Hand-over note, driveline rebuild company

They rebuild truck drive shafts at their own branches and build their own workshop equipment. Today two people carry each shaft from trolley to bench, and backs are suffering. They want a hand-guided, column-mounted pneumatic manipulator that one person can use, and will build 20 a year.

The work
- Shafts weigh up to 50 kg and are up to 2.1 m long. They are held near the balance point on a painted tube of 100 mm nominal, 98 to 101 mm in practice. Acceptance includes a lift at 125% load.
- Trolleys and benches stand 1.2 to 2.4 m from the column's centre, over 220° around it. The tube's centre lies 500 mm above the floor on the trolley and 1,000 mm on the bench.
- The shaft must turn level through 160° to line up with the bench.
- Lift speed is 250 mm/s at full load. A push of 50 N should move the load in any direction, and it should stay where it is left.

Safety
- If the air fails, the shaft must neither drop nor come loose.
- Nobody may be able to release a shaft that is still hanging.

The site
- Indoors, oily and dusty, with 3.1 m clear height.
- Each bay has dry air at 0.6 MPa. A mains supply would have to be laid specially.
- The floor already has four M20 anchors on a 420 mm square.
- Their hoist limits the whole machine to 300 kg.

Making it
- They are a steel fabrication shop with a small machine shop. Their lathe takes nothing longer than 1 m, and their tumbler nothing longer than 300 mm.
- Parts and labour together should stay under 7,000 euros each. They won't pay for patterns or moulds.

## Design

**What 50 kg at the end of an arm means**

The clamp must reach 2.4 m and come in to 1.2 m. I choose a jib of 1,750 mm and an arm of 900 mm, which gives 2,650 mm stretched out. With the elbow at its 150° limit, the reach is √(1,750² + 900² − 2 × 1,750 × 900 × cos 30°) = 1,070 mm.

I estimate the parts that rise with the load at 38 kg. The lift therefore carries (50 + 38) × 9.81 = 863 N. The load, clamp and arm put about 580 N m on the elbow. With the jib and lift housing added, the column sees about 2.7 kN m.

**Keeping a long shaft from swinging**

A rope balancer under a jib is cheapest, but a rope can't take 580 N m, and a 2.1 m shaft would swing on it. A parallelogram arm is stiff. With 1.2 m links and a cylinder 200 mm from the pivot, though, the payload alone asks 490 × 6 = 2.9 kN, or an 87 mm bore at 0.5 MPa. It also needs many pivots bored in line, which the price does not allow.

I take a straight vertical lift at the jib's tip. Its ram is also the elbow's axis, so one guided shaft does both jobs. A trolley on a single jib could cover the radii too, but it needs a machined or bought track; the elbow needs two bearings.

**The lift cylinder**

A ram of 50 mm in a 70 mm bore leaves π/4 × (70² − 50²) = 1,885 mm² for the air. That gives 942 N at 0.5 MPa, and 50 kg balances at 863 / 1,885 = 0.46 MPa. A 63 mm bore would give only 577 N. An 80 mm bore doesn't fit the 80 mm square housing, and a larger housing adds weight at the jib's tip.

The barrel is bought honed tube, 72.5 mm outside. The housing's raw inside varies from 74 to 76 mm, so nothing is fitted to it. The gland bolts to its back wall, and the lower guide sits in a register bored after welding.

Two ball bushes, 346 mm apart, each take 580 / 0.346 = 1.7 kN. Plain bushes at a friction of 0.15 would drag with 2 × 1,700 × 0.15 = 510 N, ten times the permitted push.

The ram is bought hardened hollow shaft, since 1,254 mm does not fit the lathe. It is drilled in a jig and milled and ground at its ends.

**Stopping the ram from turning**

A 20 mm square bar hangs from the top plate into the hollow ram, and a bronze nut at the piston slides on it. An outside guide rod would need another bearing in the dust. I estimate 510 N m when the loaded arm hits its stop at 1 m/s. The bar then sees 510,000 / (0.208 × 20³) = 306 MPa in shear, which rules out S355 and calls for 42CrMo4. Four spring pins keep the nut from unscrewing.

**Slewing without a large bearing**

Two bearings 100 mm apart in a hub would each see 27 kN. I put one self-aligning roller bearing on a 40 mm king pin, and two track rollers 475 mm lower on a ring round the column. The couple is then 2.7 / 0.475 = 5.7 kN, and each roller takes 5.7 / (2 × cos 32°) = 3.4 kN with the arm straight.

The column is 219 × 6.35 pipe. Its stress is only 2.7 × 10⁶ / 219,000 = 12 MPa, but stiffness decides: a 168 × 6.3 pipe has less than half the second moment of area and would lean over twice as far. The jib is 120 × 80 × 5 tube and the arm 80 × 60 × 3. At its hose hole the arm sees about 520,000 / 14,300 = 36 MPa. Hollow sections keep the machine within the hoist's limit.

**Staying where it is left**

Slew and elbow have no drive, only a sprung friction pad each. Column and jib together lean about 4 mrad at the elbow, so an arm swung aside wants to drift with 580 × 0.004 = 2.3 N m. The elbow's pad presses with 1,600 N on a 56 mm drum. At a friction of 0.1 in grease it holds 1,600 × 0.1 × 0.028 = 4.5 N m. The slew's pad runs dry on the track ring, with 200 N.

The elbow turns in two opposed taper roller bearings. Polyurethane buffers end the slew at ±125° and the elbow at ±150°. The clamp turns ±90° on a hollow pin in bronze bushes.

**Holding the tube without air**

Two vee shoes close from the sides and reach under the tube. On their 45° lower faces, 50 kg pushes each shoe outward with about 245 N; disc springs press it in with 1,200 N at 100 mm, and follow the tube from 98 to 101 mm. Acetal pads spare the paint.

A 50 mm cylinder gives 1,178 N and drives a toggle just past centre, which I estimate needs 750 N. The toggle and a check valve on the cylinder hold the jaws if the air fails.

**Air logic**

No button gives the loaded pressure. It comes only when one valve feels a tube and another feels the toggle past centre, so a missed grip can't throw the arm up. The opening lever gets air only below 0.25 MPa under the piston, which means that no more than about (0.25 × 1,885 − 373) / 9.81 = 10 kg still hangs, plus 1 kg for every 10 N of friction.

Left at 50 kg, the loaded pressure drives a 20 kg shaft up with 30 × 9.81 = 294 N. So the lift moves only while a sprung button, RUN, is held: a lock valve traps its air when RUN is let go or the supply fails. To set a shaft down, one hand holds UNLOAD and the other RUN until it lies; then the lever opens the jaws. A burst valve in the gland guards against a lost tube.

The supply hose hangs from the jib in a loop, which 250° of slew allows without a rotary joint. Four 4 mm tubes coil down beside the ram, enter the hollow spindle through a sloping hole and run inside the arm. The clamp's tubes pass through its hollow pin.

**Making twenty a year**

At this volume and price, nearly everything is sawn, laser-cut, turned or milled from stock, or is a catalogue part; castings would need patterns. Bearing seats in welded pieces are bored after welding, since welding pulls them out of true. Small plates are tumbled. Base plate and gussets are too large for that, so their edges are broken on the mill. The base plate takes the existing anchors and has four levelling screws.

**Assembly and service**

The column is anchored first, and the jib is lowered over the king pin. The lift is built on the bench as a cartridge, pushed into its housing from below and bolted to the jib on dowels. The arm, clamp and tubes follow. Covered hand holes give access to the tubes. The shoes go on last; another tube size takes its own set of shoes and saddles.

**Check against the brief**

- Payload 50 kg: not shown. It takes 0.46 MPa of 0.5, which leaves 942 − 863 = 79 N for any error in the 38 kg, to be weighed, and for the friction of seals and bushes, which is to be tested.
- 125% lift: to be tested. It needs (62.5 + 38) × 9.81 = 986 N of the 1,037 N at 0.55 MPa, which leaves only 51 N for friction. To be worked out first: if the seals take more, bore and housing must grow.
- Radius 1.2 to 2.4 m: met, 1,070 to 2,650 mm.
- 220° around the column: met, 250°.
- Tube centre at 500 and 1,000 mm: met, 424 to 1,124 mm. With the ram fully out and 50 kg on, the ram bends about 10 mrad and the clamp sags some 9 mm from that alone; column and jib add to it.
- Turning the shaft 160°: met, 180°, except close in. With the clamp 1.2 m from the column's centre, a shaft end longer than about 1,090 mm strikes the column if it points that way, and the drawn one has 1,210 mm. Still open: the buyer must say if such stands can move out beyond 1.32 m.
- Tube of 98 to 101 mm: met with this set of shoes and saddles, by 1.3 mm of the shoes' 2.5 mm travel. A held 98 mm tube lies 1.2 mm lower under the tube valve, whose travel must be checked.
- 250 mm/s: to be tested. The throttles are set to 160 l/min, which suits 50 kg; lighter shafts may rise faster.
- 50 N push, and staying put: missed if the preset is over 50 / 9.81 = 5 kg off, else to be tested. The loaded pressure must be set for each weight of shaft, and the clamp's swivel has no brake, only the drag of its bushes, and may need a pad. With RUN held and the pressure left at 50 kg, a 20 kg shaft still rises by itself with 294 N, so the pressure must be made to follow the weight. Letting go of RUN stops it; how far it runs on is to be tested.
- Air failure: jaws and height are held by design, to be tested. Trapped air can leak, so the height may creep; a clamp on the ram must stop that.
- No release while hanging: missed in two cases. A shaft under about 10 kg, or more with friction, can be let go at any height. At the lift's lower stop the pressure falls as if the shaft stood on something, and the jaws can open with the tube's underside 374 mm above the floor. Before release, the opening air must be changed so that a held shaft, however light, can be let go only when a stand bears it, and never at the lower stop; empty jaws must still open. How the clamp can feel the stand itself has still to be worked out, and the model lacks this change.
- Clear height 3.1 m: met, 2,752 mm over the grease nipple.
- Oil and dust: not shown. Oil on the open slew pad, at 0.1, leaves 200 × 0.1 × 0.118 = 2.4 N m, but a column 1 mrad out of plumb asks 2.7; the pad needs a cover.
- No mains: met, nothing is electric.
- Anchors: met, 22 mm holes on 420 mm.
- 300 kg: met by estimate, 250 kg.
- 7,000 euros: not costed; parts and hours must be added up. The straight lift, stock sections and catalogue air parts serve it.
- 20 a year, no patterns or moulds: met.
- One person: to be tested, as setting down takes both hands.

design.py (build123d, millimetres) builds the pieces and their assembly, and ends with product, the parts list, where each made piece names the folder of its shop programs. Its other words: bodies: what moves as one, the first standing still; joins: how the copies of a body hold; joints: a tree, each at 0 in the pose drawn; after: joints that move first; holds_by: the pair that keeps a setting, or hand, or load; stops: copies that meet at the end of a range; loops: pins that close a linkage; followers: pushed along until they touch; springs: their two ends; cables: drawn only; order: each copy with the way it comes from, and how far; show: about six seconds of the product at work; stands: false if it is held, hung or bolted down; mounted: what a wall, door or bench holds; carries: the load of its use; yearly: how many are made in a year; spec: the ratings, loads, sizes and flows of such a product; drives: what moves each axis; tools: tool points with their payload. Part 1 of 4:

FILE: design.py
"""Column-mounted pneumatic manipulator for truck drive shafts: slewing jib, telescopic air lift, offset arm, toggle clamp."""

import math
from collections import namedtuple
from itertools import accumulate

from build123d import *


UP, DOWN, FORE, AFT, NEAR, FAR = (0, 0, 1), (0, 0, -1), (1, 0, 0), (-1, 0, 0), (0, 1, 0), (0, -1, 0)
FROM_FLOOR = (Align.CENTER, Align.CENTER, Align.MIN)
COARSE = {4: 0.7, 5: 0.8, 6: 1, 8: 1.25, 10: 1.5, 12: 1.75, 16: 2}
TIGHT, SEAT_TIGHT, JOURNAL = 0.02, 0.03, 40.01  # pins' and bushes' holes and bearings' seats are so much under size; 40 k6
G1_8, G1_4, G1_2 = (9.7, 0.907), (13.2, 1.337), (21, 1.814)  # ISO 228 air ports: major diameter, pitch

# A turned piece: steps (diameter, length) upward from z = 0, grooves outside and recesses inside (diameter, z, width), threads (diameter, pitch, from, to), fillets (diameter, z, radius).
Turned = namedtuple("Turned", "outside inside grooves recesses threads chamfer fillets", defaults=((), (), (), (), 1, ()))
# A hole: its mouth, the way it goes in, and whether it is "drilled", "reamed", "tapped" (through) or "blind" (tapped).
Bore = namedtuple("Bore", "at along d depth kind pitch sink", defaults=("drilled", None, 0))
# A push-in fitting: its root, the way it points, and the tube that it takes.
Port = namedtuple("Port", "at along tube")


def polar(radius, angle):
    return radius * math.cos(math.radians(angle)), radius * math.sin(math.radians(angle))


def circle_of(pitch_circle, count, start=0):
    return [polar(pitch_circle / 2, start + k * 360 / count) for k in range(count)]


def corners(x, y):
    return [(sx * x / 2, sy * y / 2) for sx in (-1, 1) for sy in (-1, 1)]


def height(piece, steps=None):
    return sum(length for _, length in piece.outside[:steps])


# ---------------------------------------------------------------- Axes
JIB_REACH, ARM_REACH = 1750, 900
SLEW_POSE, SWIVEL_POSE, WRIST_POSE = -80, -24, 37
SLEW_RANGE, SWIVEL_RANGE, WRIST_RANGE = 125, 150, 90  # to each side of the middle
STROKE, RISE = 700, 110
PAYLOAD, SUPPLY_MPA, BALANCE_MPA, HIGHEST_MPA = 50, 0.6, 0.5, 0.55  # the balance regulator and the lock valve need 0.05 of the supply

# ---------------------------------------------------------------- Column
BASE, BASE_T, BASE_VENT, BASE_CORNER = 500, 20, 40, 10
EDGE_BREAK = 0.5  # on the free edges of base plate and gussets
ANCHOR_PITCH, ANCHOR_HOLE = 420, 22  # for M20 anchors
ANCHORS, JACKS = corners(ANCHOR_PITCH, ANCHOR_PITCH), circle_of(ANCHOR_PITCH, 4)
BASE_HOLES = [Bore((x, y, BASE_T), DOWN, 16, BASE_T, "tapped") for x, y in JACKS]  # levelling screws
COLUMN_D, COLUMN_WALL, COLUMN_TOP = 219, 6.35, 2590  # 8 inch pipe
GUSSET_FOOT, GUSSET_HIGH, GUSSET_T, GUSSET_LAND = 140, 350, 12, 12
GUSSET_EDGE = [(GUSSET_FOOT, 0), (GUSSET_FOOT, GUSSET_LAND), (GUSSET_LAND, GUSSET_HIGH), (0, GUSSET_HIGH)]  # the free edge, from the base plate to the column
GUSSET_OUTLINE = [(GUSSET_LAND, 0), *GUSSET_EDGE, (0, GUSSET_LAND)]
CAP = Turned([(205, 10), (COLUMN_D, 10)], [(50.1, 20)])
COLUMN_L = COLUMN_TOP - BASE_T - CAP.outside[1][1]
TRACK_D, TRACK_Z, TRACK_H = 235, 2152, 24
TRACK = Turned([(TRACK_D, TRACK_H)], [(COLUMN_D + 0.4, TRACK_H)], chamfer=0.5)  # bored 0.4 over each pipe as measured, and set square in a jig for welding
KING_PIN = Turned([(50, 26), (70, 6), (50, 34), (JOURNAL, 20), (40, 22)], grooves=[(37.6, 86, 3)], threads=[(40, 1.5, 108, 89)])
KING_PIN_Z = COLUMN_TOP - height(KING_PIN, 1)
TAB_WAY, TAB_WAY_DEEP, TAB_WAY_L = 6.2, 2.5, 23  # keyway for a DIN 5406 tab washer
LUG_T, BUFFER_D, BUFFER_L, BUFFER_R, BUFFER_STUD = 20, 40, 40, 110, (8, 9)  # slew stop behind the hub
SUPPLY_ANGLE, SUPPLY_Z, SUPPLY_LUG = 225, 1000, (64, 70, 6)  # the shut-off valve's lug behind the column
SUPPLY_T, SUPPLY_SCREWS, SUPPLY = 29, ((24, 20), (56, -20)), {"out": Port((40, -30, 15), FAR, 10)}
SUPPLY_LUG_HOLES = [Bore((x, y, SUPPLY_LUG[2]), DOWN, 5, SUPPLY_LUG[2], "tapped") for x, y in SUPPLY_SCREWS]

# ---------------------------------------------------------------- Jib
SLEW_BEARING = (40, 80, 23)  # 22208; it aligns itself, and the jib's moment is a couple between it and the track rollers
SLEW_BEARING_Z = KING_PIN_Z + height(KING_PIN, 3)
SHAFT_SEAL = (50, 68, 8)  # DIN 3760
RETAINER = Turned([(124, 8), (79.9, 24)], [(54, 8), (SHAFT_SEAL[1], 24)], chamfer=0.5)
SLEW_HUB_D, SLEW_HUB_H = 130, 130
SLEW_HUB = Turned([(SLEW_HUB_D, SLEW_HUB_H)], [(SLEW_BEARING[1], RETAINER.outside[1][1] + SLEW_BEARING[2]), (72, 12), (90, 71)])
SLEW_HUB_Z = SLEW_BEARING_Z - RETAINER.outside[1][1]
HUB_SCREWS = circle_of(108, 4, 45)
SLEW_HUB_HOLES = [Bore((x, y, z), way, 6, 15, "blind") for x, y in HUB_SCREWS for z, way in ((0, UP), (SLEW_HUB_H, DOWN))]
RETAINER_HOLES = [Bore((x, y, 0), UP, 6.6, height(RETAINER, 1), sink=13.5) for x, y in HUB_SCREWS]
LID_D, LID_T = 128, 6
LID_HOLES = [Bore((0, 0, LID_T), DOWN, 6, LID_T, "tapped")]
JIB_TUBE = (80, 120, 5)  # wide, deep, wall
JIB_Z = SLEW_HUB_Z + SLEW_HUB_H / 2
JIB_UNDER = JIB_Z - JIB_TUBE[1] / 2
HOUSING_W, HOUSING_WALL = 80, 2.5
FLANGE_W, FLANGE_H, FLANGE_T = 152, 200, 12
FLANGE_HAND_HOLE = 56  # for laying the hose in the jib
FLANGE_BOLTS = corners(116, 164)
FLANGE_HOLES = [Bore((x, 0, FLANGE_T), DOWN, 8, 8.2, "reamed") for x, _ in FLANGE_BOLTS[::2]]  # dowels
JIB_START, JIB_END = 51, JIB_REACH - HOUSING_W / 2 - 2 * FLANGE_T
JIB_INLET, JIB_OUTLET = (450, -15), (JIB_REACH - 130, 15)
JIB_HOLES = [Bore((*JIB_INLET, -JIB_TUBE[1] / 2), UP, 16, JIB_TUBE[2], "tapped", 1.5), Bore((*JIB_OUTLET, -JIB_TUBE[1] / 2), UP, 18, JIB_TUBE[2])]
LEG_X, ROLLER_PLATE_Z, ROLLER_PLATE_T = 245, 2177, 15
LEG_L = JIB_UNDER - ROLLER_PLATE_Z - ROLLER_PLATE_T
ROLLER_D, ROLLER_STUD, ROLLER_ANGLE = 40, 18, 32  # KR40 cam followers
ROLLERS = [polar((TRACK_D + ROLLER_D) / 2, side * ROLLER_ANGLE) for side in (1, -1)]
ROLLER_PLATE_HOLES = [Bore((x, y, ROLLER_PLATE_T), DOWN, ROLLER_STUD, ROLLER_PLATE_T, "reamed") for x, y in ROLLERS]
BUFFER_Z = SLEW_BEARING_Z + SLEW_BEARING[2] / 2  # level with the bearing, so that the stop takes no load off the rollers
STOP_LUG_HOLES = [Bore((BUFFER_R, BUFFER_Z - COLUMN_TOP, LUG_T), DOWN, BUFFER_STUD[0], LUG_T, "tapped")]

# ---------------------------------------------------------------- Friction brakes of slew and swivel
BRAKE_AF, BRAKE_NOSE, BRAKE_L, BRAKE_GAP = 27, 14, 32, 19  # the gap is from the body's shoulder to the braked face
BRAKE_BODY = Turned([(20, BRAKE_NOSE), (BRAKE_AF * 1.2, BRAKE_L)], [(14.2, BRAKE_NOSE + BRAKE_L)], [(17.6, BRAKE_NOSE - 3, 3)], threads=[(20, 1.5, 0, BRAKE_NOSE - 3)], chamfer=0.5)
BRAKE_BODY_HOLES = [Bore((0, 0, BRAKE_NOSE + BRAKE_L), DOWN, 16, 20, "tapped")]
BRAKE_PAD = Turned([(14, 15)], chamfer=0.5)
SPRING_D, SPRING_WIRE, SPRING_COILS, SPRING_FREE, SPRING_FITTED = 13.5, 2.2, 4, 25, 20  # 200 N on the dry track ring
DISC_STACK = (7.2, 14, SPRING_FITTED)  # 1,600 N, for the swivel's pad runs in grease
BRAKE_LUG_W, BRAKE_LUG_H, BRAKE_LUG_T = 40, 34, 12
BRAKE_LUG_HOLES = [Bore((0, 0, BRAKE_LUG_T), DOWN, 20, BRAKE_LUG_T, "tapped", 1.5)]

# ---------------------------------------------------------------- Lift
LIFT_TOP, LIFT_L, TOP_PLATE_T = 2736, 1250, 8
LIFT_FOOT = LIFT_TOP - LIFT_L
BACK = -HOUSING_W / 2
RAM_D, RAM_WALL, RAM_L = 50, 8, 1254  # hollow
BORE_D, BARREL_WALL = 70, 1.25  # the housing is cold-sized tube, EN 10305-5, 74 to 76 inside; nothing is fitted to that size
LEAD_IN, RAM_LEAD, BARREL_LEAD = 3, 20, 15  # length and angles of the cones over which the seals go on
BALL_BUSH = (RAM_D, 62, 70)  # KH5070
BUSH_SEAT = (BALL_BUSH[1] - SEAT_TIGHT, BALL_BUSH[2])
WIPER, ROD_SEAL, PISTON_SEAL, GUIDE_BAND = (RAM_D, 58, 6), (RAM_D, 60, 7), (60, BORE_D, 7), (66.9, BORE_D - 0.1, 7.8)
SPACER_D, SPACER_WALL, SPACER_L, SPACER_SEAT = 70, 6, 276, 4
FOOT_D, FOOT_T = 110, 15
FOOT_SCREWS = circle_of(96, 4)
FOOT_REGISTER, FOOT_OPENING = (80, 10), (76, 76, 6)  # the register is bored from the housing's back wall after welding; the gland passes the square opening
FOOT = Turned([(FOOT_D, FOOT_T)], [FOOT_REGISTER, (74, FOOT_T - FOOT_REGISTER[1])], chamfer=0.5)
FOOT_HOLES = [Bore((x, y, 0), UP, 6, FOOT_T, "tapped") for x, y in FOOT_SCREWS]
LOWER_GUIDE = Turned([(FOOT_D, FOOT_T), (FOOT_REGISTER[0] - 0.05, 9), (72.6, 61)], [(54, 3), (RAM_D + 1, 8), BUSH_SEAT, (SPACER_D + 0.2, SPACER_SEAT)], recesses=[(WIPER[1], 2, WIPER[2])], chamfer=0.5)
LOWER_GUIDE_HOLES = [Bore((x, y, 0), UP, 6.6, FOOT_T) for x, y in FOOT_SCREWS]
SPACER_Z = LIFT_FOOT + height(LOWER_GUIDE) - SPACER_SEAT
GLAND = Turned([(100, 109), (BORE_D - 0.1, 14)], [(SPACER_D + 0.2, SPACER_SEAT), BUSH_SEAT, (RAM_D + 0.6, 15), (54, 34)], [(66, 115, 3.4)], [(ROD_SEAL[1], 77, 7.4)], chamfer=0.5)
GLAND_BACK, GLAND_HALF = BACK + HOUSING_WALL, 36  # its back is bolted to the housing's wall, and its three other flats stand clear
GLAND_Z, GLAND_PORT, PORT_Y = SPACER_Z + SPACER_L - SPACER_SEAT, 98, 16
GLAND_SCREWS = [(side * 26, z) for z in (14, 62) for side in (-1, 1)]
GLAND_PORTS = [Bore((GLAND_BACK, y, GLAND_PORT), FORE, d, 24, "tapped", pitch) for y, (d, pitch) in ((PORT_Y, G1_4), (-PORT_Y, G1_8))]
GLAND_HOLES = [Bore((GLAND_BACK, y, z), FORE, 6, 11, "blind") for y, z in GLAND_SCREWS]
PORT_Z, BARREL_Z = GLAND_Z + GLAND_PORT, GLAND_Z + height(GLAND, 1)
HOUSING_Z = LIFT_FOOT + 2 * FOOT_T
HOUSING_L = LIFT_TOP - TOP_PLATE_T - HOUSING_Z
BARREL_L = LIFT_TOP - TOP_PLATE_T - BARREL_Z - 2
CUSHION, CUSHION_GAP = (54, 68, 8), 10  # the gap lets the air by
PISTON_SOCKET, PISTON_H, NUT_HEAD = 26, 36, 6
PISTON = Turned([(BORE_D - 0.6, PISTON_H)], [(RAM_D + 0.05, PISTON_SOCKET), (36.2, PISTON_H - PISTON_SOCKET - NUT_HEAD), (50, NUT_HEAD)], [(GUIDE_BAND[0], 13, 8), (PISTON_SEAL[0], 3, 7.4), (PISTON_SEAL[0], 25, 7.4)], [(54, 4, 3.4)], chamfer=0.5)
PISTON_Z = LIFT_TOP - TOP_PLATE_T - CUSHION[2] - PISTON_H - RISE
RAM_Z = PISTON_Z + PISTON_SOCKET - RAM_L
RAM_THREAD = (36, 2)
PISTON_NUT = Turned([(RAM_THREAD[0], 54), (48, NUT_HEAD)], [(20, 60)], [(33, 30, 4)], threads=[(*RAM_THREAD, 0, 30)])
# Four spring pins take the swivel stop's torque from the ram to the piston nut; they lie above the lower U-cup and the O-ring, and the guide band covers them
NUT_PIN, NUT_PIN_R, NUT_PIN_ANGLES = (6, 20), 11.5, (0, 90, 180, 270)
NUT_PIN_Z = PISTON.grooves[0][1] + PISTON.grooves[0][2] / 2
# Piston, ram and nut are screwed together dry and drilled as a set, square to the nut's flats; they are deburred before the seals go on.
PISTON_PIN_HOLES, RAM_PIN_HOLES, NUT_PIN_HOLES = ([Bore((*polar(d / 2, a), NUT_PIN_Z + below), (*polar(-1, a), 0), NUT_PIN[0], 11) for a in NUT_PIN_ANGLES]
                                                  for d, below in ((GUIDE_BAND[0], 0), (RAM_D, RAM_L - PISTON_SOCKET), (RAM_THREAD[0], height(PISTON_NUT) - PISTON_H)))
STOP_COLLAR_H, STOP_SCREWS = 14, (0, 120, 240)
STOP_COLLAR = Turned([(66, STOP_COLLAR_H)], [(RAM_D + 0.05, STOP_COLLAR_H)], chamfer=0.5)
STOP_COLLAR_HOLES = [Bore((*polar(33, a), STOP_COLLAR_H / 2), (*polar(-1, a), 0), 6, 9, "tapped") for a in STOP_SCREWS]
RAM_SOCKET, RAM_MOUTH, PILOT_FILLET = (40, 82), 44.4, 2  # takes the spindle's pilot, which carries the arm's moment
SPINDLE_PIN, SPINDLE_PIN_Z = (8, 50), 18  # clocks the spindle and holds it up
RAM_COUNTERBORE = Bore((0, 0, RAM_L), DOWN, RAM_THREAD[0] + 0.5, 18)  # for the piston nut's plain shank
RAM_HOLES = [Bore((0, 0, RAM_L - RAM_COUNTERBORE.depth), DOWN, RAM_THREAD[0], 40, "tapped", RAM_THREAD[1]), Bore((0, -RAM_D / 2, SPINDLE_PIN_Z), NEAR, SPINDLE_PIN[0], RAM_D)]
RAM_DRILLED = Bore((0, 0, 0), UP, RAM_SOCKET[0] - 0.5, RAM_SOCKET[1] + 3, sink=RAM_MOUTH)
RAM_DIMPLES = [Bore((*polar(RAM_D / 2 + 0.5, a), RAM_L - PISTON_SOCKET - STOP_COLLAR_H / 2), (*polar(-1, a), 0), 6.2, 2.5, sink=9) for a in STOP_SCREWS]
KEY, KEY_PLAY, KEY_L, KEY_FLANGE_D, KEY_FLANGE_T = 20, 0.4, 796, 62, 6
KEY_PROUD = 6  # the bar stands out of its flange for a 4 mm fillet weld all round
KEY_TIP = [(14, 0), (30, 14)]  # (diameter, z) of the cone that finds the piston nut
KEY_SCREWS, KEY_SETTINGS, VENT = circle_of(46, 6), circle_of(46, 12), (-27.5, -27.5)  # the spare holes turn the swivel's stop to the jib
TOP_PLATE_HOLES = [*(Bore((x, y, TOP_PLATE_T), DOWN, 6, TOP_PLATE_T, "tapped") for x, y in KEY_SCREWS), Bore((*VENT, TOP_PLATE_T), DOWN, G1_8[0], TOP_PLATE_T, "tapped", G1_8[1])]

# ---------------------------------------------------------------- Air units on the lift: places are (y, z) on the housing's back
SHEET_T, FITTING_L = 4, 12
RIVET_NUT, RIVET_HEAD = (7, 10), 8  # M5, in the thin walls of housing and arm
BACK_SCREW_Y, SPLITTER_Z, CLIP_Z = 28, 2502, (2420, 2240)
PILOT_LINE, MAIN_LINE, LINE_X = 46, 60, -12
FILTER_AT, BALANCER_AT, SELECTOR_AT, PRESETS_AT = (81, 1762), (106, 1817), (50, 1844), ((108, 1827), (108, 1861))
FILTER_SCREWS, BALANCER_SCREWS, SELECTOR_SCREWS, PRESET_SCREWS = ((-10, 10), (10, -10)), ((-4, 44), (-4, 6)), ((12, -12), (12, 12)), ((20, -8), (20, 8))
FRONT_SCREWS = [(y + u, z + v) for (y, z), screws in ((FILTER_AT, FILTER_SCREWS), (BALANCER_AT, BALANCER_SCREWS)) for u, v in screws]
REAR_SCREWS = [(y + u, z + v) for (y, z), screws in ((SELECTOR_AT, SELECTOR_SCREWS), *((at, PRESET_SCREWS) for at in PRESETS_AT)) for u, v in screws]
VALVE_PLATE_SCREWS = [(y, GLAND_Z + z) for y, z in GLAND_SCREWS]
VALVE_PLATE_Z = 1744
VALVE_PLATE_OUTLINE = [(-38, 0, 5), (108, 0, 5), (148, 66, 10), (148, 134, 10), (128, 152, 5), (50, 152, 5), (38, 168, 5), (-38, 168, 5)]
VALVE_PLATE_HOLES = [Bore((y, z - VALVE_PLATE_Z, SHEET_T), DOWN, 4, SHEET_T, "tapped") for y, z in FRONT_SCREWS + REAR_SCREWS]
SPLITTER_SCREWS, CLIP_SCREWS = [(side * BACK_SCREW_Y, SPLITTER_Z) for side in (-1, 1)], [(BACK_SCREW_Y, z) for z in CLIP_Z]
HOUSING_HOLES = [Bore((BACK, y, z - HOUSING_Z), FORE, RIVET_NUT[0], HOUSING_WALL, sink=RIVET_HEAD) for y, z in SPLITTER_SCREWS + CLIP_SCREWS]
HOUSING_HOLES += [Bore((BACK, y, PORT_Z - HOUSING_Z), FORE, 20, HOUSING_WALL) for y in (PORT_Y, -PORT_Y)]
HOUSING_HOLES += [Bore((BACK, y, z - HOUSING_Z), FORE, 6.6, HOUSING_WALL) for y, z in VALVE_PLATE_SCREWS]
FRONT_UNIT_T, REAR_UNIT_T = 40, 21
GAUGE_PORT, INLET_PORT, EXHAUST_PORT = (20, 20, 40), (20, 20, 14), (20, 6, 0)  # on the balance regulator
SPLITTER = {"in": Port((-24, 45, 0), AFT, 10), "pilot": Port((LINE_X, PILOT_LINE, -12), DOWN, 6), "main": Port((LINE_X, MAIN_LINE, -12), DOWN, 8)}
FILTER = {"in": Port((20, -24, 0), UP, 8), "out": Port((20, 15, 0), NEAR, 8)}
MANIFOLD = {"loaded": Port((-14, 9, 0), AFT, 4), "empty": Port((-14, 25, 0), AFT, 4), "arm": Port((-7, -13, -8), DOWN, 4)}
BALANCER = {"out": Port((20, -32, 14), UP, 8), "pilot": Port((20, 0, 70), UP, 4)}
THROTTLE = {"in": Port((0, 12, 0), DOWN, 8)}
PRESET = {"in": Port((-REAR_UNIT_T, 32, 0), AFT, 4), "out": Port((-REAR_UNIT_T, 8, 0), AFT, 4)}
SELECTOR = {"empty": Port((-REAR_UNIT_T, 36, -17), AFT, 4), "loaded": Port((-REAR_UNIT_T, 36, 17), AFT, 4), "out": Port((-11, 40, 24), UP, 4), "signal": Port((-11, 6, -24), DOWN, 4)}
BURST_L = 32  # burst, lock and set-down valve stand in the gland's ports, behind the housing
LOCK = {"in": Port((-35, 8, 0), NEAR, 8), "pilot": Port((-15, 0, -8), DOWN, 4)}
SET_DOWN = {"in": Port((-15, 0, 8), UP, 6), "permit": Port((-30, 0, -8), DOWN, 4)}
COIL_AT, COIL_R, COIL_TOP, COIL_PITCH, COIL_TURNS = (-70, 45), 19, 1670, 32, 9
SPARE_AT, SPARE_Z, SPARE_R, SPARE_PITCH, SPARE_TURNS = 96, 1363, 29, 9, 2.5  # the coil's last turns lie beside the ram's foot
STRAND = 2.1  # four 4 mm tubes lie two by two, so far to each side of their middle

# ---------------------------------------------------------------- Swivel
TAPER_BEARING, TAPER_CUP = (40, 68, 19), 14.5  # 32008 X
TAPER_SPACER, TAPER_SHOULDER, TAPER_FILLET = 46, 60, 1  # abutments of a 32008 X: the largest spacer and the smallest shoulder that clear its cage, and the shaft's largest fillet
HOSE_BUSH, PIN_BUSH = (11.5, 13.5, 6), (10.4, 12, 6)  # soft bushes that guard the tubes
COLLAR_D, COLLAR_H, COLLAR_PLAY, SPINDLE_HEAD, SPINDLE_FLATS, HOSE_BORE, HOSE_ANGLE = 105, 15, 0.2, 64, 55, 18, 110
SPINDLE = Turned([(40, 17), (JOURNAL, 97), (SHAFT_SEAL[0], 11), (SPINDLE_HEAD, COLLAR_H), (RAM_D, 29), (RAM_SOCKET[0] - 0.04, 80)], [(HOSE_BORE, 145), (0, 104)], [(37.6, 14, 3)], threads=[(40, 1.5, 0, 14)],
                 fillets=[(JOURNAL, 114, TAPER_FILLET), (RAM_SOCKET[0] - 0.04, 169, PILOT_FILLET)])
SPINDLE_Z = RAM_Z - height(SPINDLE, 5)
COLLAR_Z = SPINDLE_Z + height(SPINDLE, 3)
HOSE_KNEE, HOSE_MOUTH = 1308, 31  # the tubes' hole slopes at 45 degrees from this height on the axis to this radius
COLLAR_SCREW_L = 25
COLLAR_HOLES = [Bore((side * COLLAR_D / 2, 0, COLLAR_H / 2), (-side, 0, 0), 6, (COLLAR_D - SPINDLE_FLATS) / 2, "tapped") for side in (1, -1)]
SPINDLE_HOLES = [Bore((side * SPINDLE_FLATS / 2, 0, height(SPINDLE, 3) + COLLAR_H / 2), (-side, 0, 0), 6.2, 3) for side in (1, -1)]
SPINDLE_HOLES += [Bore((0, -RAM_SOCKET[0] / 2, height(SPINDLE, 5) + SPINDLE_PIN_Z), NEAR, SPINDLE_PIN[0], RAM_SOCKET[0])]
HOSE_HOLE = Bore((*polar(HOSE_MOUTH, HOSE_ANGLE), HOSE_KNEE + HOSE_MOUTH - SPINDLE_Z), tuple(Vector(*polar(-1, HOSE_ANGLE), -1).normalized()), 13, 40)
HOSE_SPOT_FACE = HOSE_HOLE._replace(d=15, depth=17)  # the drill starts square on it
# The swivel's stop: a polyurethane sleeve on a pin behind the hub meets the collar's finger
SWIVEL_STOP_R, SWIVEL_STOP_D, SWIVEL_STOP_L, SWIVEL_BUFFER, FINGER_ANGLE, FINGER_L = 77, 16, 40, (15.5, 44, 20), 50, 80
FINGER_W = 2 * SWIVEL_STOP_R * math.sin(math.radians(180 - SWIVEL_RANGE)) - SWIVEL_BUFFER[1]
SWIVEL_LUG_W, SWIVEL_LUG_HOLES = 40, [Bore((SWIVEL_STOP_R, 0, LUG_T), DOWN, SWIVEL_STOP_D - TIGHT, LUG_T, "reamed")]
ARM_HUB_D, ARM_HUB_H, ARM_HUB_SEAT = 100, 108, 28
CUP_SEAT = (TAPER_BEARING[1] - SEAT_TIGHT, ARM_HUB_SEAT)
ARM_HUB = Turned([(ARM_HUB_D, ARM_HUB_H)], [CUP_SEAT, (TAPER_SHOULDER, ARM_HUB_H - 2 * ARM_HUB_SEAT), CUP_SEAT])
ARM_HUB_Z = COLLAR_Z - 2 - ARM_HUB_H
DRUM_D = 56  # the brake drum lies between the cones, and is ground to the length that preloads them
DRUM = Turned([(TAPER_SPACER, 16), (DRUM_D, 20), (TAPER_SPACER, 16)], [(40.1, ARM_HUB_H - 2 * ARM_HUB_SEAT)], chamfer=0.5)
BRAKE_SEAT = DRUM_D / 2 + BRAKE_GAP
ARM_HUB_HOLES = [Bore((-ARM_HUB_D / 2, 0, ARM_HUB_H / 2), FORE, 32, ARM_HUB_D / 2 - BRAKE_SEAT), Bore((-BRAKE_SEAT, 0, ARM_HUB_H / 2), FORE, 20, 21, "tapped", 1.5)]
SLEEVE = Turned([(SHAFT_SEAL[0], 11)], [(40.05, 11)], chamfer=0.5)
SLEEVE_Z = ARM_HUB_Z + ARM_HUB_SEAT - TAPER_BEARING[2] - height(SLEEVE)
TAB_WASHER_T, LOCKNUT_T = 1.25, 9  # MB8 and KM8

# ---------------------------------------------------------------- Arm
ARM_TUBE, ARM_Z = (60, 80, 3), 1245
NOSE_L, NOSE_H, NOSE_Z, NOSE_SPIGOT, NOSE_BLEND = 80, 38, 1218, 6, 10
ARM_START, ARM_END = 40, ARM_REACH - NOSE_L
NOSE_UNDER, NOSE_OVER = ARM_Z - ARM_TUBE[1] / 2 - NOSE_Z, ARM_Z + ARM_TUBE[1] / 2 - NOSE_Z
NOSE_OUTLINE = [(-NOSE_L - NOSE_SPIGOT, NOSE_UNDER), (-76, NOSE_UNDER), (-58, 0, NOSE_BLEND), (ARM_TUBE[0] / 2, 0), (ARM_TUBE[0] / 2, NOSE_H), (-28, NOSE_H, NOSE_BLEND), (-58, NOSE_OVER), (-NOSE_L - NOSE_SPIGOT, NOSE_OVER)]
WRIST_BUSH, WRIST_FLANGE = (25, 32, 20), (39, 3.5)  # ISO 2795
WRIST_STOP_R, WRIST_STOP_D, WRIST_STOP_L, WRIST_GROOVE_DEEP, STOP_PLAY = 36, 12, 32, 7, 0.5
HOSE_LEVEL, HOSE_LANE, ARM_HOSE_X, NOSE_LOOP = 20, -10, 68, 88
NOSE_CREST = Vector(NOSE_OUTLINE[6][0], 0, NOSE_OVER)
NOSE_SLOPE = (Vector(NOSE_OUTLINE[5][0], 0, NOSE_H) - NOSE_CREST).normalized()
NOSE_HOLES = [Bore((-NOSE_L - NOSE_SPIGOT, 0, ARM_Z + HOSE_LEVEL - NOSE_Z), FORE, 24, 26), Bore(tuple(NOSE_CREST + NOSE_SLOPE * 11), (NOSE_SLOPE.Z, 0, -NOSE_SLOPE.X), HOSE_BUSH[1], 22),
              Bore((-WRIST_STOP_R, 0, 0), UP, WRIST_STOP_D - TIGHT, 24, "reamed"), Bore((0, 0, NOSE_H), DOWN, WRIST_BUSH[1] - SEAT_TIGHT, NOSE_H, "reamed")]
HANDLE_D, HANDLE_BEND, HANDLE_Y, HANDLE_X = 18, 36, 72, (245, 780)
HANDLE_FOOT = ARM_TUBE[2] - ARM_TUBE[0] / 2
HANDLE_HOLES = [Bore((x, HANDLE_FOOT, 0), NEAR, 8, 20, "blind") for x in HANDLE_X]
LEG_HOLE, HANDLE_SCREW_HOLE, HANDLE_WASHER = HANDLE_D + 0.5, 9, (8.4, 16, 1.6)  # the legs pass the arm's near wall, and are screwed to its far one
HANDLE_SLOT = 5  # the front leg's two holes are so much longer than wide, for the bent span scatters by 2 each way
BRACKET_X, BRACKET_Y, BRACKET_TOP, BRACKET_BEND, BRACKET_TOE, BRACKET_TAPER = (505, 720), 87, 27, 4, (-24, 110), 66
BRACKET_SCREWS = [(sum(BRACKET_X) / 2 + x, y) for x, y in corners(80, 26)]
HAND_VALVE_AT, BUTTONS_AT, UNLOAD_AT, CONTROL_T, UNLOAD_T = (610, BRACKET_Y, 0), (505, BRACKET_Y, 0), (228, ARM_TUBE[0] / 2, 22), 25, 18
LEVER_AT, LEVER_GRIP = (14, 13, -22), (-54, 10, -40)  # the grip stands 25 clear of buttons and bracket
HAND_VALVE = {line: Port((x, 12, 33), FAR, 4) for line, x in (("permit", 30), ("open", 60))}
BUTTONS = {line: Port((5 + 15 * k, 12, 33), FAR, 4) for k, line in enumerate(("feed", "lock", "shut", "onward"))}
UNLOAD = {line: Port((x, 0, 0), FAR, 4) for line, x in (("signal", 22), ("gripped", 40))}
HAND_VALVE_SCREWS, BUTTONS_SCREWS, UNLOAD_SCREWS = ((14, 12), (96, -12)), ((8, 0), (46, 0)), (6, 56)
CONTROL_SCREWS = [(at[0] + u, v) for at, screws in ((HAND_VALVE_AT, HAND_VALVE_SCREWS), (BUTTONS_AT, BUTTONS_SCREWS)) for u, v in screws]
BRACKET_HOLES = [Bore((x, BRACKET_Y, z), FAR, 4, SHEET_T, "tapped") for x, z in CONTROL_SCREWS]
HAND_HOLE, HAND_HOLES_X, COVER, COVER_SCREWS = (100, 40), (150, 570), (140, 56, 2), (-62, 62)  # in the arm's far side, for laying the tubes
TUBE_HOLES = [Bore((at[0] + port.at[0], ARM_TUBE[0] / 2, HOSE_LEVEL), FAR, 10, ARM_TUBE[2]) for at, unit in ((HAND_VALVE_AT, HAND_VALVE), (BUTTONS_AT, BUTTONS)) for port in unit.values()]
ARM_NUT_SEATS = [*(((x, y, -ARM_TUBE[1] / 2), UP) for x, y in BRACKET_SCREWS), *(((UNLOAD_AT[0] + x, *UNLOAD_AT[1:]), FAR) for x in UNLOAD_SCREWS),
                 *(((x + u, -ARM_TUBE[0] / 2, 0), NEAR) for x in HAND_HOLES_X for u in COVER_SCREWS)]
ARM_HOLES = [Bore((ARM_HOSE_X, 0, -ARM_TUBE[1] / 2), UP, 18, ARM_TUBE[2]), *TUBE_HOLES,
             *(Bore((UNLOAD_AT[0] + port.at[0], *UNLOAD_AT[1:]), FAR, 11, ARM_TUBE[2]) for port in UNLOAD.values()),
             Bore((HANDLE_X[0], ARM_TUBE[0] / 2, 0), FAR, LEG_HOLE, ARM_TUBE[2]), Bore((HANDLE_X[0], -ARM_TUBE[0] / 2, 0), NEAR, HANDLE_SCREW_HOLE, ARM_TUBE[2]),
             *(Bore(at, way, RIVET_NUT[0], ARM_TUBE[2], sink=RIVET_HEAD) for at, way in ARM_NUT_SEATS)]

# ---------------------------------------------------------------- Clamp: places are (y, z) from the centre of the tube that it holds
TUBE_D = 100  # shoes and saddles are made for it, and take tubes of 98 to 101; other shafts have their own sets
HEAD_TOP, HEAD_W, HEAD_H, HEAD_SEAT, PLATE_GAP, PLATE_T = 201, 92, 35, 6, 68, 6  # the head between the plates
WRIST_AF = 32  # the pin is tightened into the head by its hexagon with 120 N m, and its nut with 60 N m
WRIST_PIN = Turned([(24, 18), (WRIST_AF * 1.2, 5), (WRIST_BUSH[0] - 0.05, NOSE_H + 2 * WRIST_FLANGE[1] + 0.5), (20, 29.5)], [(PIN_BUSH[1], 98)], [(21.8, 15.5, 2.5), (17.8, 68.5, 2.5)],
                   threads=[(24, 1.5, 0, 15.5), (20, 1.5, 98, 71)], chamfer=0.5)
WRIST_PIN_HOLES = [Bore((0, 0, 0), UP, PIN_BUSH[1], 3, sink=15)]
WRIST_PIN_Z = HEAD_TOP - HEAD_SEAT - height(WRIST_PIN, 1)
TUBE_Z = NOSE_Z + NOSE_H + WRIST_FLANGE[1] - height(WRIST_PIN, 3) - WRIST_PIN_Z
CYLINDER_BORE, CYLINDER_W, CYLINDER_L, CYLINDER_ROD, GRIP_STROKE, ROD_OUT = 50, 64, 55.5, 20, 25, 32  # short-stroke cylinder
CYLINDER_SCREWS, CYLINDER_SINK, CYLINDER_TOP, CYLINDER_PORTS = corners(50, 50), 8, HEAD_TOP - HEAD_H, (-9, -45)
HEAD_SCREWS, HOSE_SLOT, CLAMP_HOSE_Z = [(side * 36, CYLINDER_TOP + 15) for side in (-1, 1)], (12, 10), CYLINDER_TOP + 5
HEAD_HOLES = [Bore((0, 0, 0), DOWN, 48, HEAD_SEAT), Bore((0, 0, -HEAD_SEAT), DOWN, 24, HEAD_H - HEAD_SEAT, "tapped", 1.5), *(Bore((x, y, -HEAD_H), UP, 6, 15, "blind") for x, y in CYLINDER_SCREWS),
              *(Bore((side * PLATE_GAP / 2, y, z - HEAD_TOP), (-side, 0, 0), 8, 17, "blind") for y, z in HEAD_SCREWS for side in (-1, 1))]
PLATE_OUTLINE = [(48, HEAD_TOP - WRIST_GROOVE_DEEP, 8), (82, 143, 10), (110, 137, 8), (137, 104, 6), (116, 54, 6)]  # one side
PLATE_ARCH, PIVOT, TIE = 68, (70, 72), (110, 116)
PLATE_SCREWS = [*HEAD_SCREWS, TIE, (-TIE[0], TIE[1])]
PIVOT_D, LINK_PIN_D, LINK_L, LINK_W, LINK_T, OVER_CENTRE = 16, 8, 32, 18, 6, 1.5  # toggle
SIDE_PLAY = 0.6  # on each side of a jaw, whose plate comes up to 0.8 over its size
EAR = (43, 105)
TAIL = (EAR[0] + math.sqrt(LINK_L**2 - OVER_CENTRE**2), EAR[1] + OVER_CENTRE)
SADDLE_W, SADDLE_TOP, SADDLE_T, SADDLE_PLAY, SADDLE_SCREWS = 60, 92, 10, 0.3, ((-20, 80), (20, 80))  # two saddles set the clamp on the tube before the jaws close
TUBE_VALVE_T, TUBE_VALVE_SCREWS = 12, (66, 84)  # on the front saddle
TUBE_VALVE = {line: Port((6, y, 98), UP, 4) for line, y in (("in", -5), ("out", 5))}
SADDLE_SLEEVE = (6.2, 11, SADDLE_T)  # takes the screw's force off the plastic
SADDLE_HOLES = [*(Bore((*at, SADDLE_T), DOWN, SADDLE_SLEEVE[1] - 0.05, SADDLE_T) for at in SADDLE_SCREWS), *(Bore((0, z, SADDLE_T), DOWN, 4, SADDLE_T, "tapped") for z in TUBE_VALVE_SCREWS)]
TOGGLE_VALVE_AT, TOGGLE_VALVE_T, TOGGLE_VALVE_SCREWS, TRIP_ROLLER_D = (64, 134), 22, ((-10, 14), (-10, 30)), 10  # on the front plate; its place is that of its lever's pivot
TOGGLE_VALVE = {line: Port((16, -18, z), FAR, 4) for line, z in (("in", 12), ("gripped", CLAMP_HOSE_Z - TOGGLE_VALVE_AT[1]))}
PORT_WINDOW, PORT_WINDOW_Z = (33, 68, 4), 144  # the check valve passes the rear plate, and seals on the cylinder itself
PORT_PLATE_HOLES = [*(Bore((side * PIVOT[0], PIVOT[1], PLATE_T), DOWN, PIVOT_D, PLATE_T, "reamed") for side in (-1, 1)), *(Bore((y, z, PLATE_T), DOWN, 6, PLATE_T, "tapped") for y, z in SADDLE_SCREWS)]
PLATE_HOLES = PORT_PLATE_HOLES + [Bore((TOGGLE_VALVE_AT[0] + y, TOGGLE_VALVE_AT[1] + z, PLATE_T), DOWN, 4, PLATE_T, "tapped") for y, z in TOGGLE_VALVE_SCREWS]
JAW_T, JAW_IN, JAW_OUT, SHOE_BOLTS = 20, 104, 125, (-22, 22)
SHOE_BOLT = (12, 35, 10, 16)  # ISO 7379: shoulder and its length, thread and its length
JAW_OUTLINE = [(JAW_IN, -36, 3), (JAW_OUT, -36, 3), (JAW_OUT, 66, 20), (69, 131, 11), (52, 61, 14), (JAW_IN, 49, 6)]
PIVOT_BUSH, LINK_BUSH = (PIVOT_D, 18, JAW_T), (LINK_PIN_D, 10, JAW_T)  # ISO 3547
JAW_HOLES = [Bore((*PIVOT, JAW_T), DOWN, PIVOT_BUSH[1] - TIGHT, JAW_T, "reamed"), Bore((*TAIL, JAW_T), DOWN, LINK_BUSH[1] - TIGHT, JAW_T, "reamed"),
             *(Bore((JAW_OUT, z, JAW_T / 2), AFT, SHOE_BOLT[0], JAW_OUT - JAW_IN, "reamed") for z in SHOE_BOLTS)]
LINK_HOLES = [Bore((x, 0, LINK_T), DOWN, LINK_PIN_D, LINK_T, "reamed") for x in (0, LINK_L)]
CROSS_BAR, CROSS_L, CROSS_BASE, CROSS_GAP, CROSS_FILLET = 50, 104, 12, 66, 3
CROSS_Z = CYLINDER_TOP - CYLINDER_L - ROD_OUT - CROSS_BASE
CROSS_HOLES = [Bore((0, 0, 0), UP, 11, CROSS_BASE, sink=22.4), *(Bore((JAW_T / 2, side * EAR[0], EAR[1] - CROSS_Z), AFT, LINK_BUSH[1] - TIGHT, JAW_T, "reamed") for side in (-1, 1))]
LINK_SPAN = JAW_T + 2 * (LINK_T + SIDE_PLAY)
LINK_PIN = Turned([(LINK_PIN_D - 0.03, LINK_SPAN + 3.4), (12, 2)], grooves=[(6, 2.5, 0.75)], chamfer=0.4)
TRIP_PIN = LINK_PIN._replace(outside=[*LINK_PIN.outside, (LINK_PIN_D, 34)])  # a link pin whose nose passes the front plate, and works the toggle valve
PIVOT_PIN = Turned([(12, 20), (PIVOT_D - 0.03, PLATE_GAP + 2 * PLATE_T), (22, 4)], grooves=[(9.4, 17, 3)], threads=[(12, 1.75, 0, 17)], chamfer=0.5)
PIVOT_SPACER_L = (PLATE_GAP - JAW_T) / 2 - SIDE_PLAY
PIVOT_SPACER = Turned([(22, PIVOT_SPACER_L)], [(PIVOT_D + 0.2, PIVOT_SPACER_L)], chamfer=0.4)
TIE_BAR = Turned([(14, PLATE_GAP)], chamfer=0.5)
TIE_BAR_HOLES = [Bore((0, 0, z), way, 8, 17, "blind") for z, way in ((0, UP), (PLATE_GAP, DOWN))]
PAD_T, PAD_W, PAD_SCREWS, PAD_SUNK = 6, 26, (-40, 40), 1  # the screws' heads lie so far under the face
SHOE_L, SHOE_TOP, SHOE_BOTTOM, SHOE_FLOOR, SHOE_WING, SHOE_BACK, SHOE_BOSS = 120, 42, -48, 60, 74, 101.5, 40
VEE = ((30, 42), (-45, 35))  # upper and lower face: its lean from upright, and the y of its lip; on acetal pads the lower one draws the tube up
VEE_R = TUBE_D / 2 + PAD_T
SHOE_SPRING = (12.2, 25, 11.5)  # disc springs, 14.4 free; two stacks press each shoe on with 1,200 N, for which the toggle needs 750 N
SHOE_SEAT = JAW_IN - SHOE_SPRING[2]
SHOE_TRAVEL = [JAW_OUT - SHOE_SEAT - SHOE_BOLT[1], JAW_IN - SHOE_BACK]  # from the bolts' heads to the shoe's back
SHOE_GIVE, SHOES_LEAVE = 0.1, 12  # the shoes give so much as the toggle passes centre, and are off the tube at this stroke


def on_vee(lean, y):
    """The point (y, z) on a face of the vee."""
    return y, (VEE_R - y * math.cos(math.radians(lean))) / math.sin(math.radians(lean))


PADS = [Pos(0, *on_vee(lean, lip)) * Rot(90 + lean, 0, 0) * Pos(0, -math.copysign(PAD_W / 2, lean), 0) for lean, lip in VEE]
PAD_HOLES = [Bore((x, 0, PAD_T), DOWN, 4.5, PAD_T, sink=9 + 2 * PAD_SUNK) for x in PAD_SCREWS]
SHOE_SEATS = [Bore((0, SHOE_BACK, z), FAR, SHOE_SPRING[1] + 1, SHOE_BACK - SHOE_SEAT) for z in SHOE_BOLTS]
SHOE_HOLES = [Bore((0, SHOE_SEAT, z), FAR, SHOE_BOLT[2], SHOE_BOLT[3] + 3, "blind") for z in SHOE_BOLTS]
SHOE_PAD_HOLES = [Bore(tuple((pad * Pos(x, 0, 0)).position), (0, *polar(1, lean)), 4, 9, "blind") for pad, (lean, _) in zip(PADS, VEE) for x in PAD_SCREWS]
CHECK = {"shut": Port((-19, 8, -21), AFT, 4), "open": Port((-19, -8, -21), AFT, 4)}
SHAFT_NEAR, SHAFT_FAR, SHAFT_CARRIER, SHAFT_KG = 840, -1210, 670, 30  # the workpiece


# ================================================================ Features
def facing(origin, z_dir, x_dir=None):
    """A place whose z points along z_dir."""
    return Location(Plane(origin, x_dir or (FORE if abs(z_dir[2]) == 1 else UP), z_dir))


def stepped(steps, chamfer, sense=1):
    """The corners (diameter, z) of a stepped contour, outside (sense 1) or inside (-1), with its proud edges chamfered."""
    tops, points = list(accumulate(length for _, length in steps)), []
    for k, (d, length) in enumerate(steps):
        for z, other, inward in ((tops[k] - length, k - 1, 1), (tops[k], k + 1, -1)):
            drop = sense * (d - steps[other][0]) / 2 if 0 <= other < len(steps) else 2 * chamfer
            c = min(chamfer, drop / 2) if drop > 0.2 and d else 0
            points += [(d - 2 * sense * c, z), (d, z + inward * c)][::inward] if c else [(d, z)]
    return points


def half_section(piece):
    inside = stepped(piece.inside or [(0, height(piece))], piece.chamfer, -1)
    with BuildSketch(Plane.XZ) as section:
        Polygon(*[(d / 2, z) for d, z in stepped(piece.outside, piece.chamfer) + inside[::-1]], align=None)
        for d, z, radius in piece.fillets:
            fillet(section.vertices().sort_by_distance((d / 2, z, 0))[0], radius)
        for d, z, width in piece.grooves:
            with Locations((d / 2, z)):
                Rectangle(d, width, align=Align.MIN, mode=Mode.SUBTRACT)
        for d, z, width in piece.recesses:
            with Locations((0, z)):
                Rectangle(d / 2, width, align=Align.MIN, mode=Mode.SUBTRACT)
    return section.sketch


def outline(points, plane=Plane.XY):
    """A face through points (x, y) or (x, y, corner radius)."""
    with BuildSketch(plane) as sketch:
        Polygon(*[point[:2] for point in points], align=None)
        for x, y, radius in (point for point in points if len(point) == 3):
            fillet(sketch.vertices().sort_by_distance((x, y, 0))[0], radius)
    return sketch.sketch


def box_section(wide, deep, wall, plane=Plane.XY):
    """EN 10219 hollow section."""
    with BuildSketch(plane) as section:
        RectangleRounded(wide, deep, 2 * wall)
        RectangleRounded(wide - 2 * wall, deep - 2 * wall, wall, mode=Mode.SUBTRACT)
    return section.sketch


def stop_arc(radius, middle, travel):
    """The centre line of a groove in which a stop pin goes so far to each side."""
    half = travel - math.degrees(STOP_PLAY / 2 / radius)
    return middle - half, middle + half


def stop_groove(radius, middle, travel, pin):
    first, last = stop_arc(radius, middle, travel)
    with BuildSketch() as groove:
        SlotArc(Edge.make_circle(radius, start_angle=first, end_angle=last), pin + STOP_PLAY)
    return groove.sketch


def rod(at, along, d, length, mode=Mode.ADD):
    with Locations(facing(at, along)):
        Cylinder(d / 2, length, align=FROM_FLOOR, mode=mode)


def block(x, y, z, mode=Mode.ADD):
    with Locations((x[0], y[0], z[0])):
        Box(x[1] - x[0], y[1] - y[0], z[1] - z[0], align=Align.MIN, mode=mode)


def pitch_of(hole):
    return hole.pitch or COARSE[hole.d]


def core_of(hole):
    """Tap drill and its depth."""
    return round(hole.d - pitch_of(hole) + 0.01, 1), hole.depth + (3 * pitch_of(hole) if hole.kind == "blind" else 0)


def bore(holes):
    for hole in holes:
        rod(hole.at, hole.along, hole.d, hole.depth, Mode.SUBTRACT)
        if hole.kind == "blind":
            rod(hole.at, hole.along, *core_of(hole), Mode.SUBTRACT)
        if hole.sink:
            with Locations(facing(hole.at, hole.along)):
                Cone(hole.sink / 2, 0, hole.sink / 2, align=FROM_FLOOR, mode=Mode.SUBTRACT)


def drill_point(hole, angle):
    with Locations(facing(Vector(hole.at) + Vector(hole.along) * hole.depth, hole.along)):
        Cone(hole.d / 2, 0, hole.d / 2 / math.tan(math.radians(angle / 2)), align=FROM_FLOOR, mode=Mode.SUBTRACT)


def tab_way(end, inward):
    """The tab washer's keyway, on the +x side of an M40 end."""
    with Locations(facing((20 - TAB_WAY_DEEP, 0, end + inward * (TAB_WAY_L - TAB_WAY / 2)), FORE)):
        Cylinder(TAB_WAY / 2, 2 * TAB_WAY_DEEP, align=FROM_FLOOR, mode=Mode.SUBTRACT)
    block((20 - TAB_WAY_DEEP, 21), (-TAB_WAY / 2, TAB_WAY / 2), sorted((end, end + inward * (TAB_WAY_L - TAB_WAY / 2))), Mode.SUBTRACT)


def turned(piece, holes=()):
    with BuildPart() as part:
        revolve(half_section(piece), Axis.Z)
        bore(holes)
    return part.part


def ring(inside, outside, length):
    with BuildPart() as part:
        Cylinder(outside / 2, length, align=FROM_FLOOR)
        Hole(inside / 2)
    return part.part


def revolved(points):
    """A solid about z through points (diameter, z)."""
    with BuildPart() as part:
        revolve(outline([(d / 2, z) for d, z in points], Plane.XZ), Axis.Z)
    return part.part


# ================================================================ Column
def make_base_plate():
    with BuildPart() as plate:
        with BuildSketch():
            RectangleRounded(BASE, BASE, BASE_CORNER)
            Circle(BASE_VENT / 2, mode=Mode.SUBTRACT)  # drains the column
            with Locations(*ANCHORS):
                Circle(ANCHOR_HOLE / 2, mode=Mode.SUBTRACT)
        extrude(amount=BASE_T)
        chamfer(plate.edges().group_by(Axis.Z)[-1].filter_by(lambda edge: edge.center().length > COLUMN_D / 2), EDGE_BREAK)
        bore(BASE_HOLES)
    return plate.part


def make_column():
    return ring(COLUMN_D - 2 * COLUMN_WALL, COLUMN_D, COLUMN_L)


def make_gusset():
    with BuildPart() as gusset:
        extrude(outline(GUSSET_OUTLINE), GUSSET_T, UP)
        middles = [(Vector(*a, z) + Vector(*b, z)) / 2 for a, b in zip(GUSSET_EDGE, GUSSET_EDGE[1:]) for z in (0, GUSSET_T)]
        chamfer([gusset.edges().sort_by_distance(middle)[0] for middle in middles], EDGE_BREAK)
    return gusset.part


def make_column_cap():
    return turned(CAP)


def make_track_ring():
    return turned(TRACK)


def make_king_pin():
    with BuildPart() as pin:
        revolve(half_section(KING_PIN), Axis.Z)
        tab_way(height(KING_PIN), -1)
    return pin.part

def make_stop_lug():
    land = BUFFER_D / 2 + 2
    inner, rim, tip, level = SLEW_HUB_D / 2 + 7, COLUMN_D / 2 - 4, BUFFER_R + land, BUFFER_Z - COLUMN_TOP
    with BuildPart() as lug:
        extrude(outline([(inner, 0), (rim, 0), (tip, level - land, 10), (tip, level + land, 8), (inner, level + land, 8)]), LUG_T, UP)
        bore(STOP_LUG_HOLES)
    return lug.part


def make_supply_lug():
    wide, high, thick = SUPPLY_LUG
    with BuildPart() as lug:
        extrude(outline([(0, -high / 2), (wide, -high / 2, 5), (wide, high / 2, 5), (0, high / 2)]), thick, UP)
        bore(SUPPLY_LUG_HOLES)
    return lug.part


# ================================================================ Jib
def make_slew_hub():
    return turned(SLEW_HUB, SLEW_HUB_HOLES)


def make_bearing_retainer():
    return turned(RETAINER, RETAINER_HOLES)


def make_hub_lid():
    with BuildPart() as lid:
        with BuildSketch():
            Circle(LID_D / 2)
            with Locations(*HUB_SCREWS):
                Circle(6.6 / 2, mode=Mode.SUBTRACT)
        extrude(amount=LID_T)
        bore(LID_HOLES)
    return lid.part


def make_jib():
    with BuildPart() as jib:
        extrude(box_section(*JIB_TUBE, Plane.YZ.offset(JIB_START)), JIB_END - JIB_START)
        Hole(SLEW_HUB_D / 2)
        bore(JIB_HOLES)
    return jib.part


def make_leg():
    with BuildPart() as leg:
        extrude(box_section(JIB_TUBE[1], JIB_TUBE[0], JIB_TUBE[2]), LEG_L)
    return leg.part


def make_stop_horn():
    """Stands on the jib's side, and meets a slew buffer squarely."""
    along, back, side = Vector(polar(1, 180 - SLEW_RANGE)), Vector(polar(LUG_T / 2 + BUFFER_L, 90 - SLEW_RANGE)), JIB_TUBE[0] / 2
    root, tip = back + along * ((side - back.Y) / along.Y), back + along * (BUFFER_R + BUFFER_D / 2 + 5)
    with BuildPart() as horn:
        extrude(outline([(root.X, side), (150, side), (150, side + 6), (tip.X + 10, tip.Y, 4), (tip.X, tip.Y, 4)]), LUG_T, UP)
    return horn.part


def make_roller_plate():
    """Carries the two track rollers."""
    front, half, (roller_x, roller_y) = LEG_X + JIB_TUBE[1] / 2 + 7, JIB_TUBE[0] / 2 + 7, ROLLERS[0]
    side = [(front, half, 5), (LEG_X - 50, half, 20), (roller_x - 2, roller_y + 30, 15), (roller_x - 35, roller_y - 8)]
    with BuildPart() as plate:
        extrude(outline(side + [(x, -y, *radius) for x, y, *radius in side[::-1]]), ROLLER_PLATE_T, UP)
        Hole(TRACK_D / 2 + 2.5)
        with Locations((LEG_X, 0)):
            Hole(8)  # vents the leg
        bore(ROLLER_PLATE_HOLES)
    return plate.part


def make_brake_lug():
    with BuildPart() as lug:
        x, y = BRAKE_LUG_W / 2, BRAKE_LUG_H / 2
        extrude(outline([(-x, -y, 12), (x, -y, 12), (x, y), (-x, y)]), BRAKE_LUG_T, UP)
        bore(BRAKE_LUG_HOLES)
    return lug.part


def make_tip_flange():
    with BuildPart() as flange:
        with BuildSketch():
            RectangleRounded(FLANGE_W, FLANGE_H, 8)
            with Locations(*FLANGE_BOLTS):
                Circle(13.5 / 2, mode=Mode.SUBTRACT)
            with Locations((0, JIB_Z - LIFT_TOP + FLANGE_H / 2)):
                Circle(FLANGE_HAND_HOLE / 2, mode=Mode.SUBTRACT)
        extrude(amount=FLANGE_T)
        bore(FLANGE_HOLES)
    return flange.part


def make_brake_body():
    with BuildPart() as body:
        with BuildSketch():
            RegularPolygon(BRAKE_AF / 2, 6, major_radius=False)
        extrude(amount=height(BRAKE_BODY))
        revolve(half_section(BRAKE_BODY), Axis.Z, mode=Mode.INTERSECT)
        bore(BRAKE_BODY_HOLES)
    return body.part


def make_brake_pad():
    return turned(BRAKE_PAD)


def make_brake_spring():
    return ring(SPRING_D - 2 * SPRING_WIRE, SPRING_D, SPRING_FITTED)


# ================================================================ Lift
def make_lift_housing():
    with BuildPart() as housing:
        extrude(box_section(HOUSING_W, HOUSING_W, HOUSING_WALL), HOUSING_L)
        bore(HOUSING_HOLES)
    return housing.part


def make_top_plate():
    with BuildPart() as plate:
        with BuildSketch():
            RectangleRounded(HOUSING_W - 2, HOUSING_W - 2, 5)
            Circle(KEY * 0.75, mode=Mode.SUBTRACT)
        extrude(amount=TOP_PLATE_T)
        bore(TOP_PLATE_HOLES)
    return plate.part


def make_foot_flange():
    with BuildPart() as flange:
        revolve(half_section(FOOT), Axis.Z)
        with BuildSketch():
            RectangleRounded(*FOOT_OPENING)
        extrude(amount=FOOT_T, mode=Mode.SUBTRACT)
        bore(FOOT_HOLES)
    return flange.part


def make_lower_guide():
    return turned(LOWER_GUIDE, LOWER_GUIDE_HOLES)


def make_guide_spacer():
    return ring(SPACER_D - 2 * SPACER_WALL, SPACER_D, SPACER_L)


def make_gland():
    with BuildPart() as gland:
        revolve(half_section(GLAND), Axis.Z)
        block((GLAND_BACK, GLAND_HALF), (-GLAND_HALF, GLAND_HALF), (0, height(GLAND)), Mode.INTERSECT)
        bore(GLAND_PORTS + GLAND_HOLES)
    return gland.part


def lead_in(angle):
    """What a lead-in cone takes off a diameter."""
    return 2 * LEAD_IN * math.tan(math.radians(angle))


def make_barrel():
    outside = BORE_D + 2 * BARREL_WALL
    return revolved([(BORE_D + lead_in(BARREL_LEAD), 0), (outside, 0), (outside, BARREL_L), (BORE_D, BARREL_L), (BORE_D, LEAD_IN)])
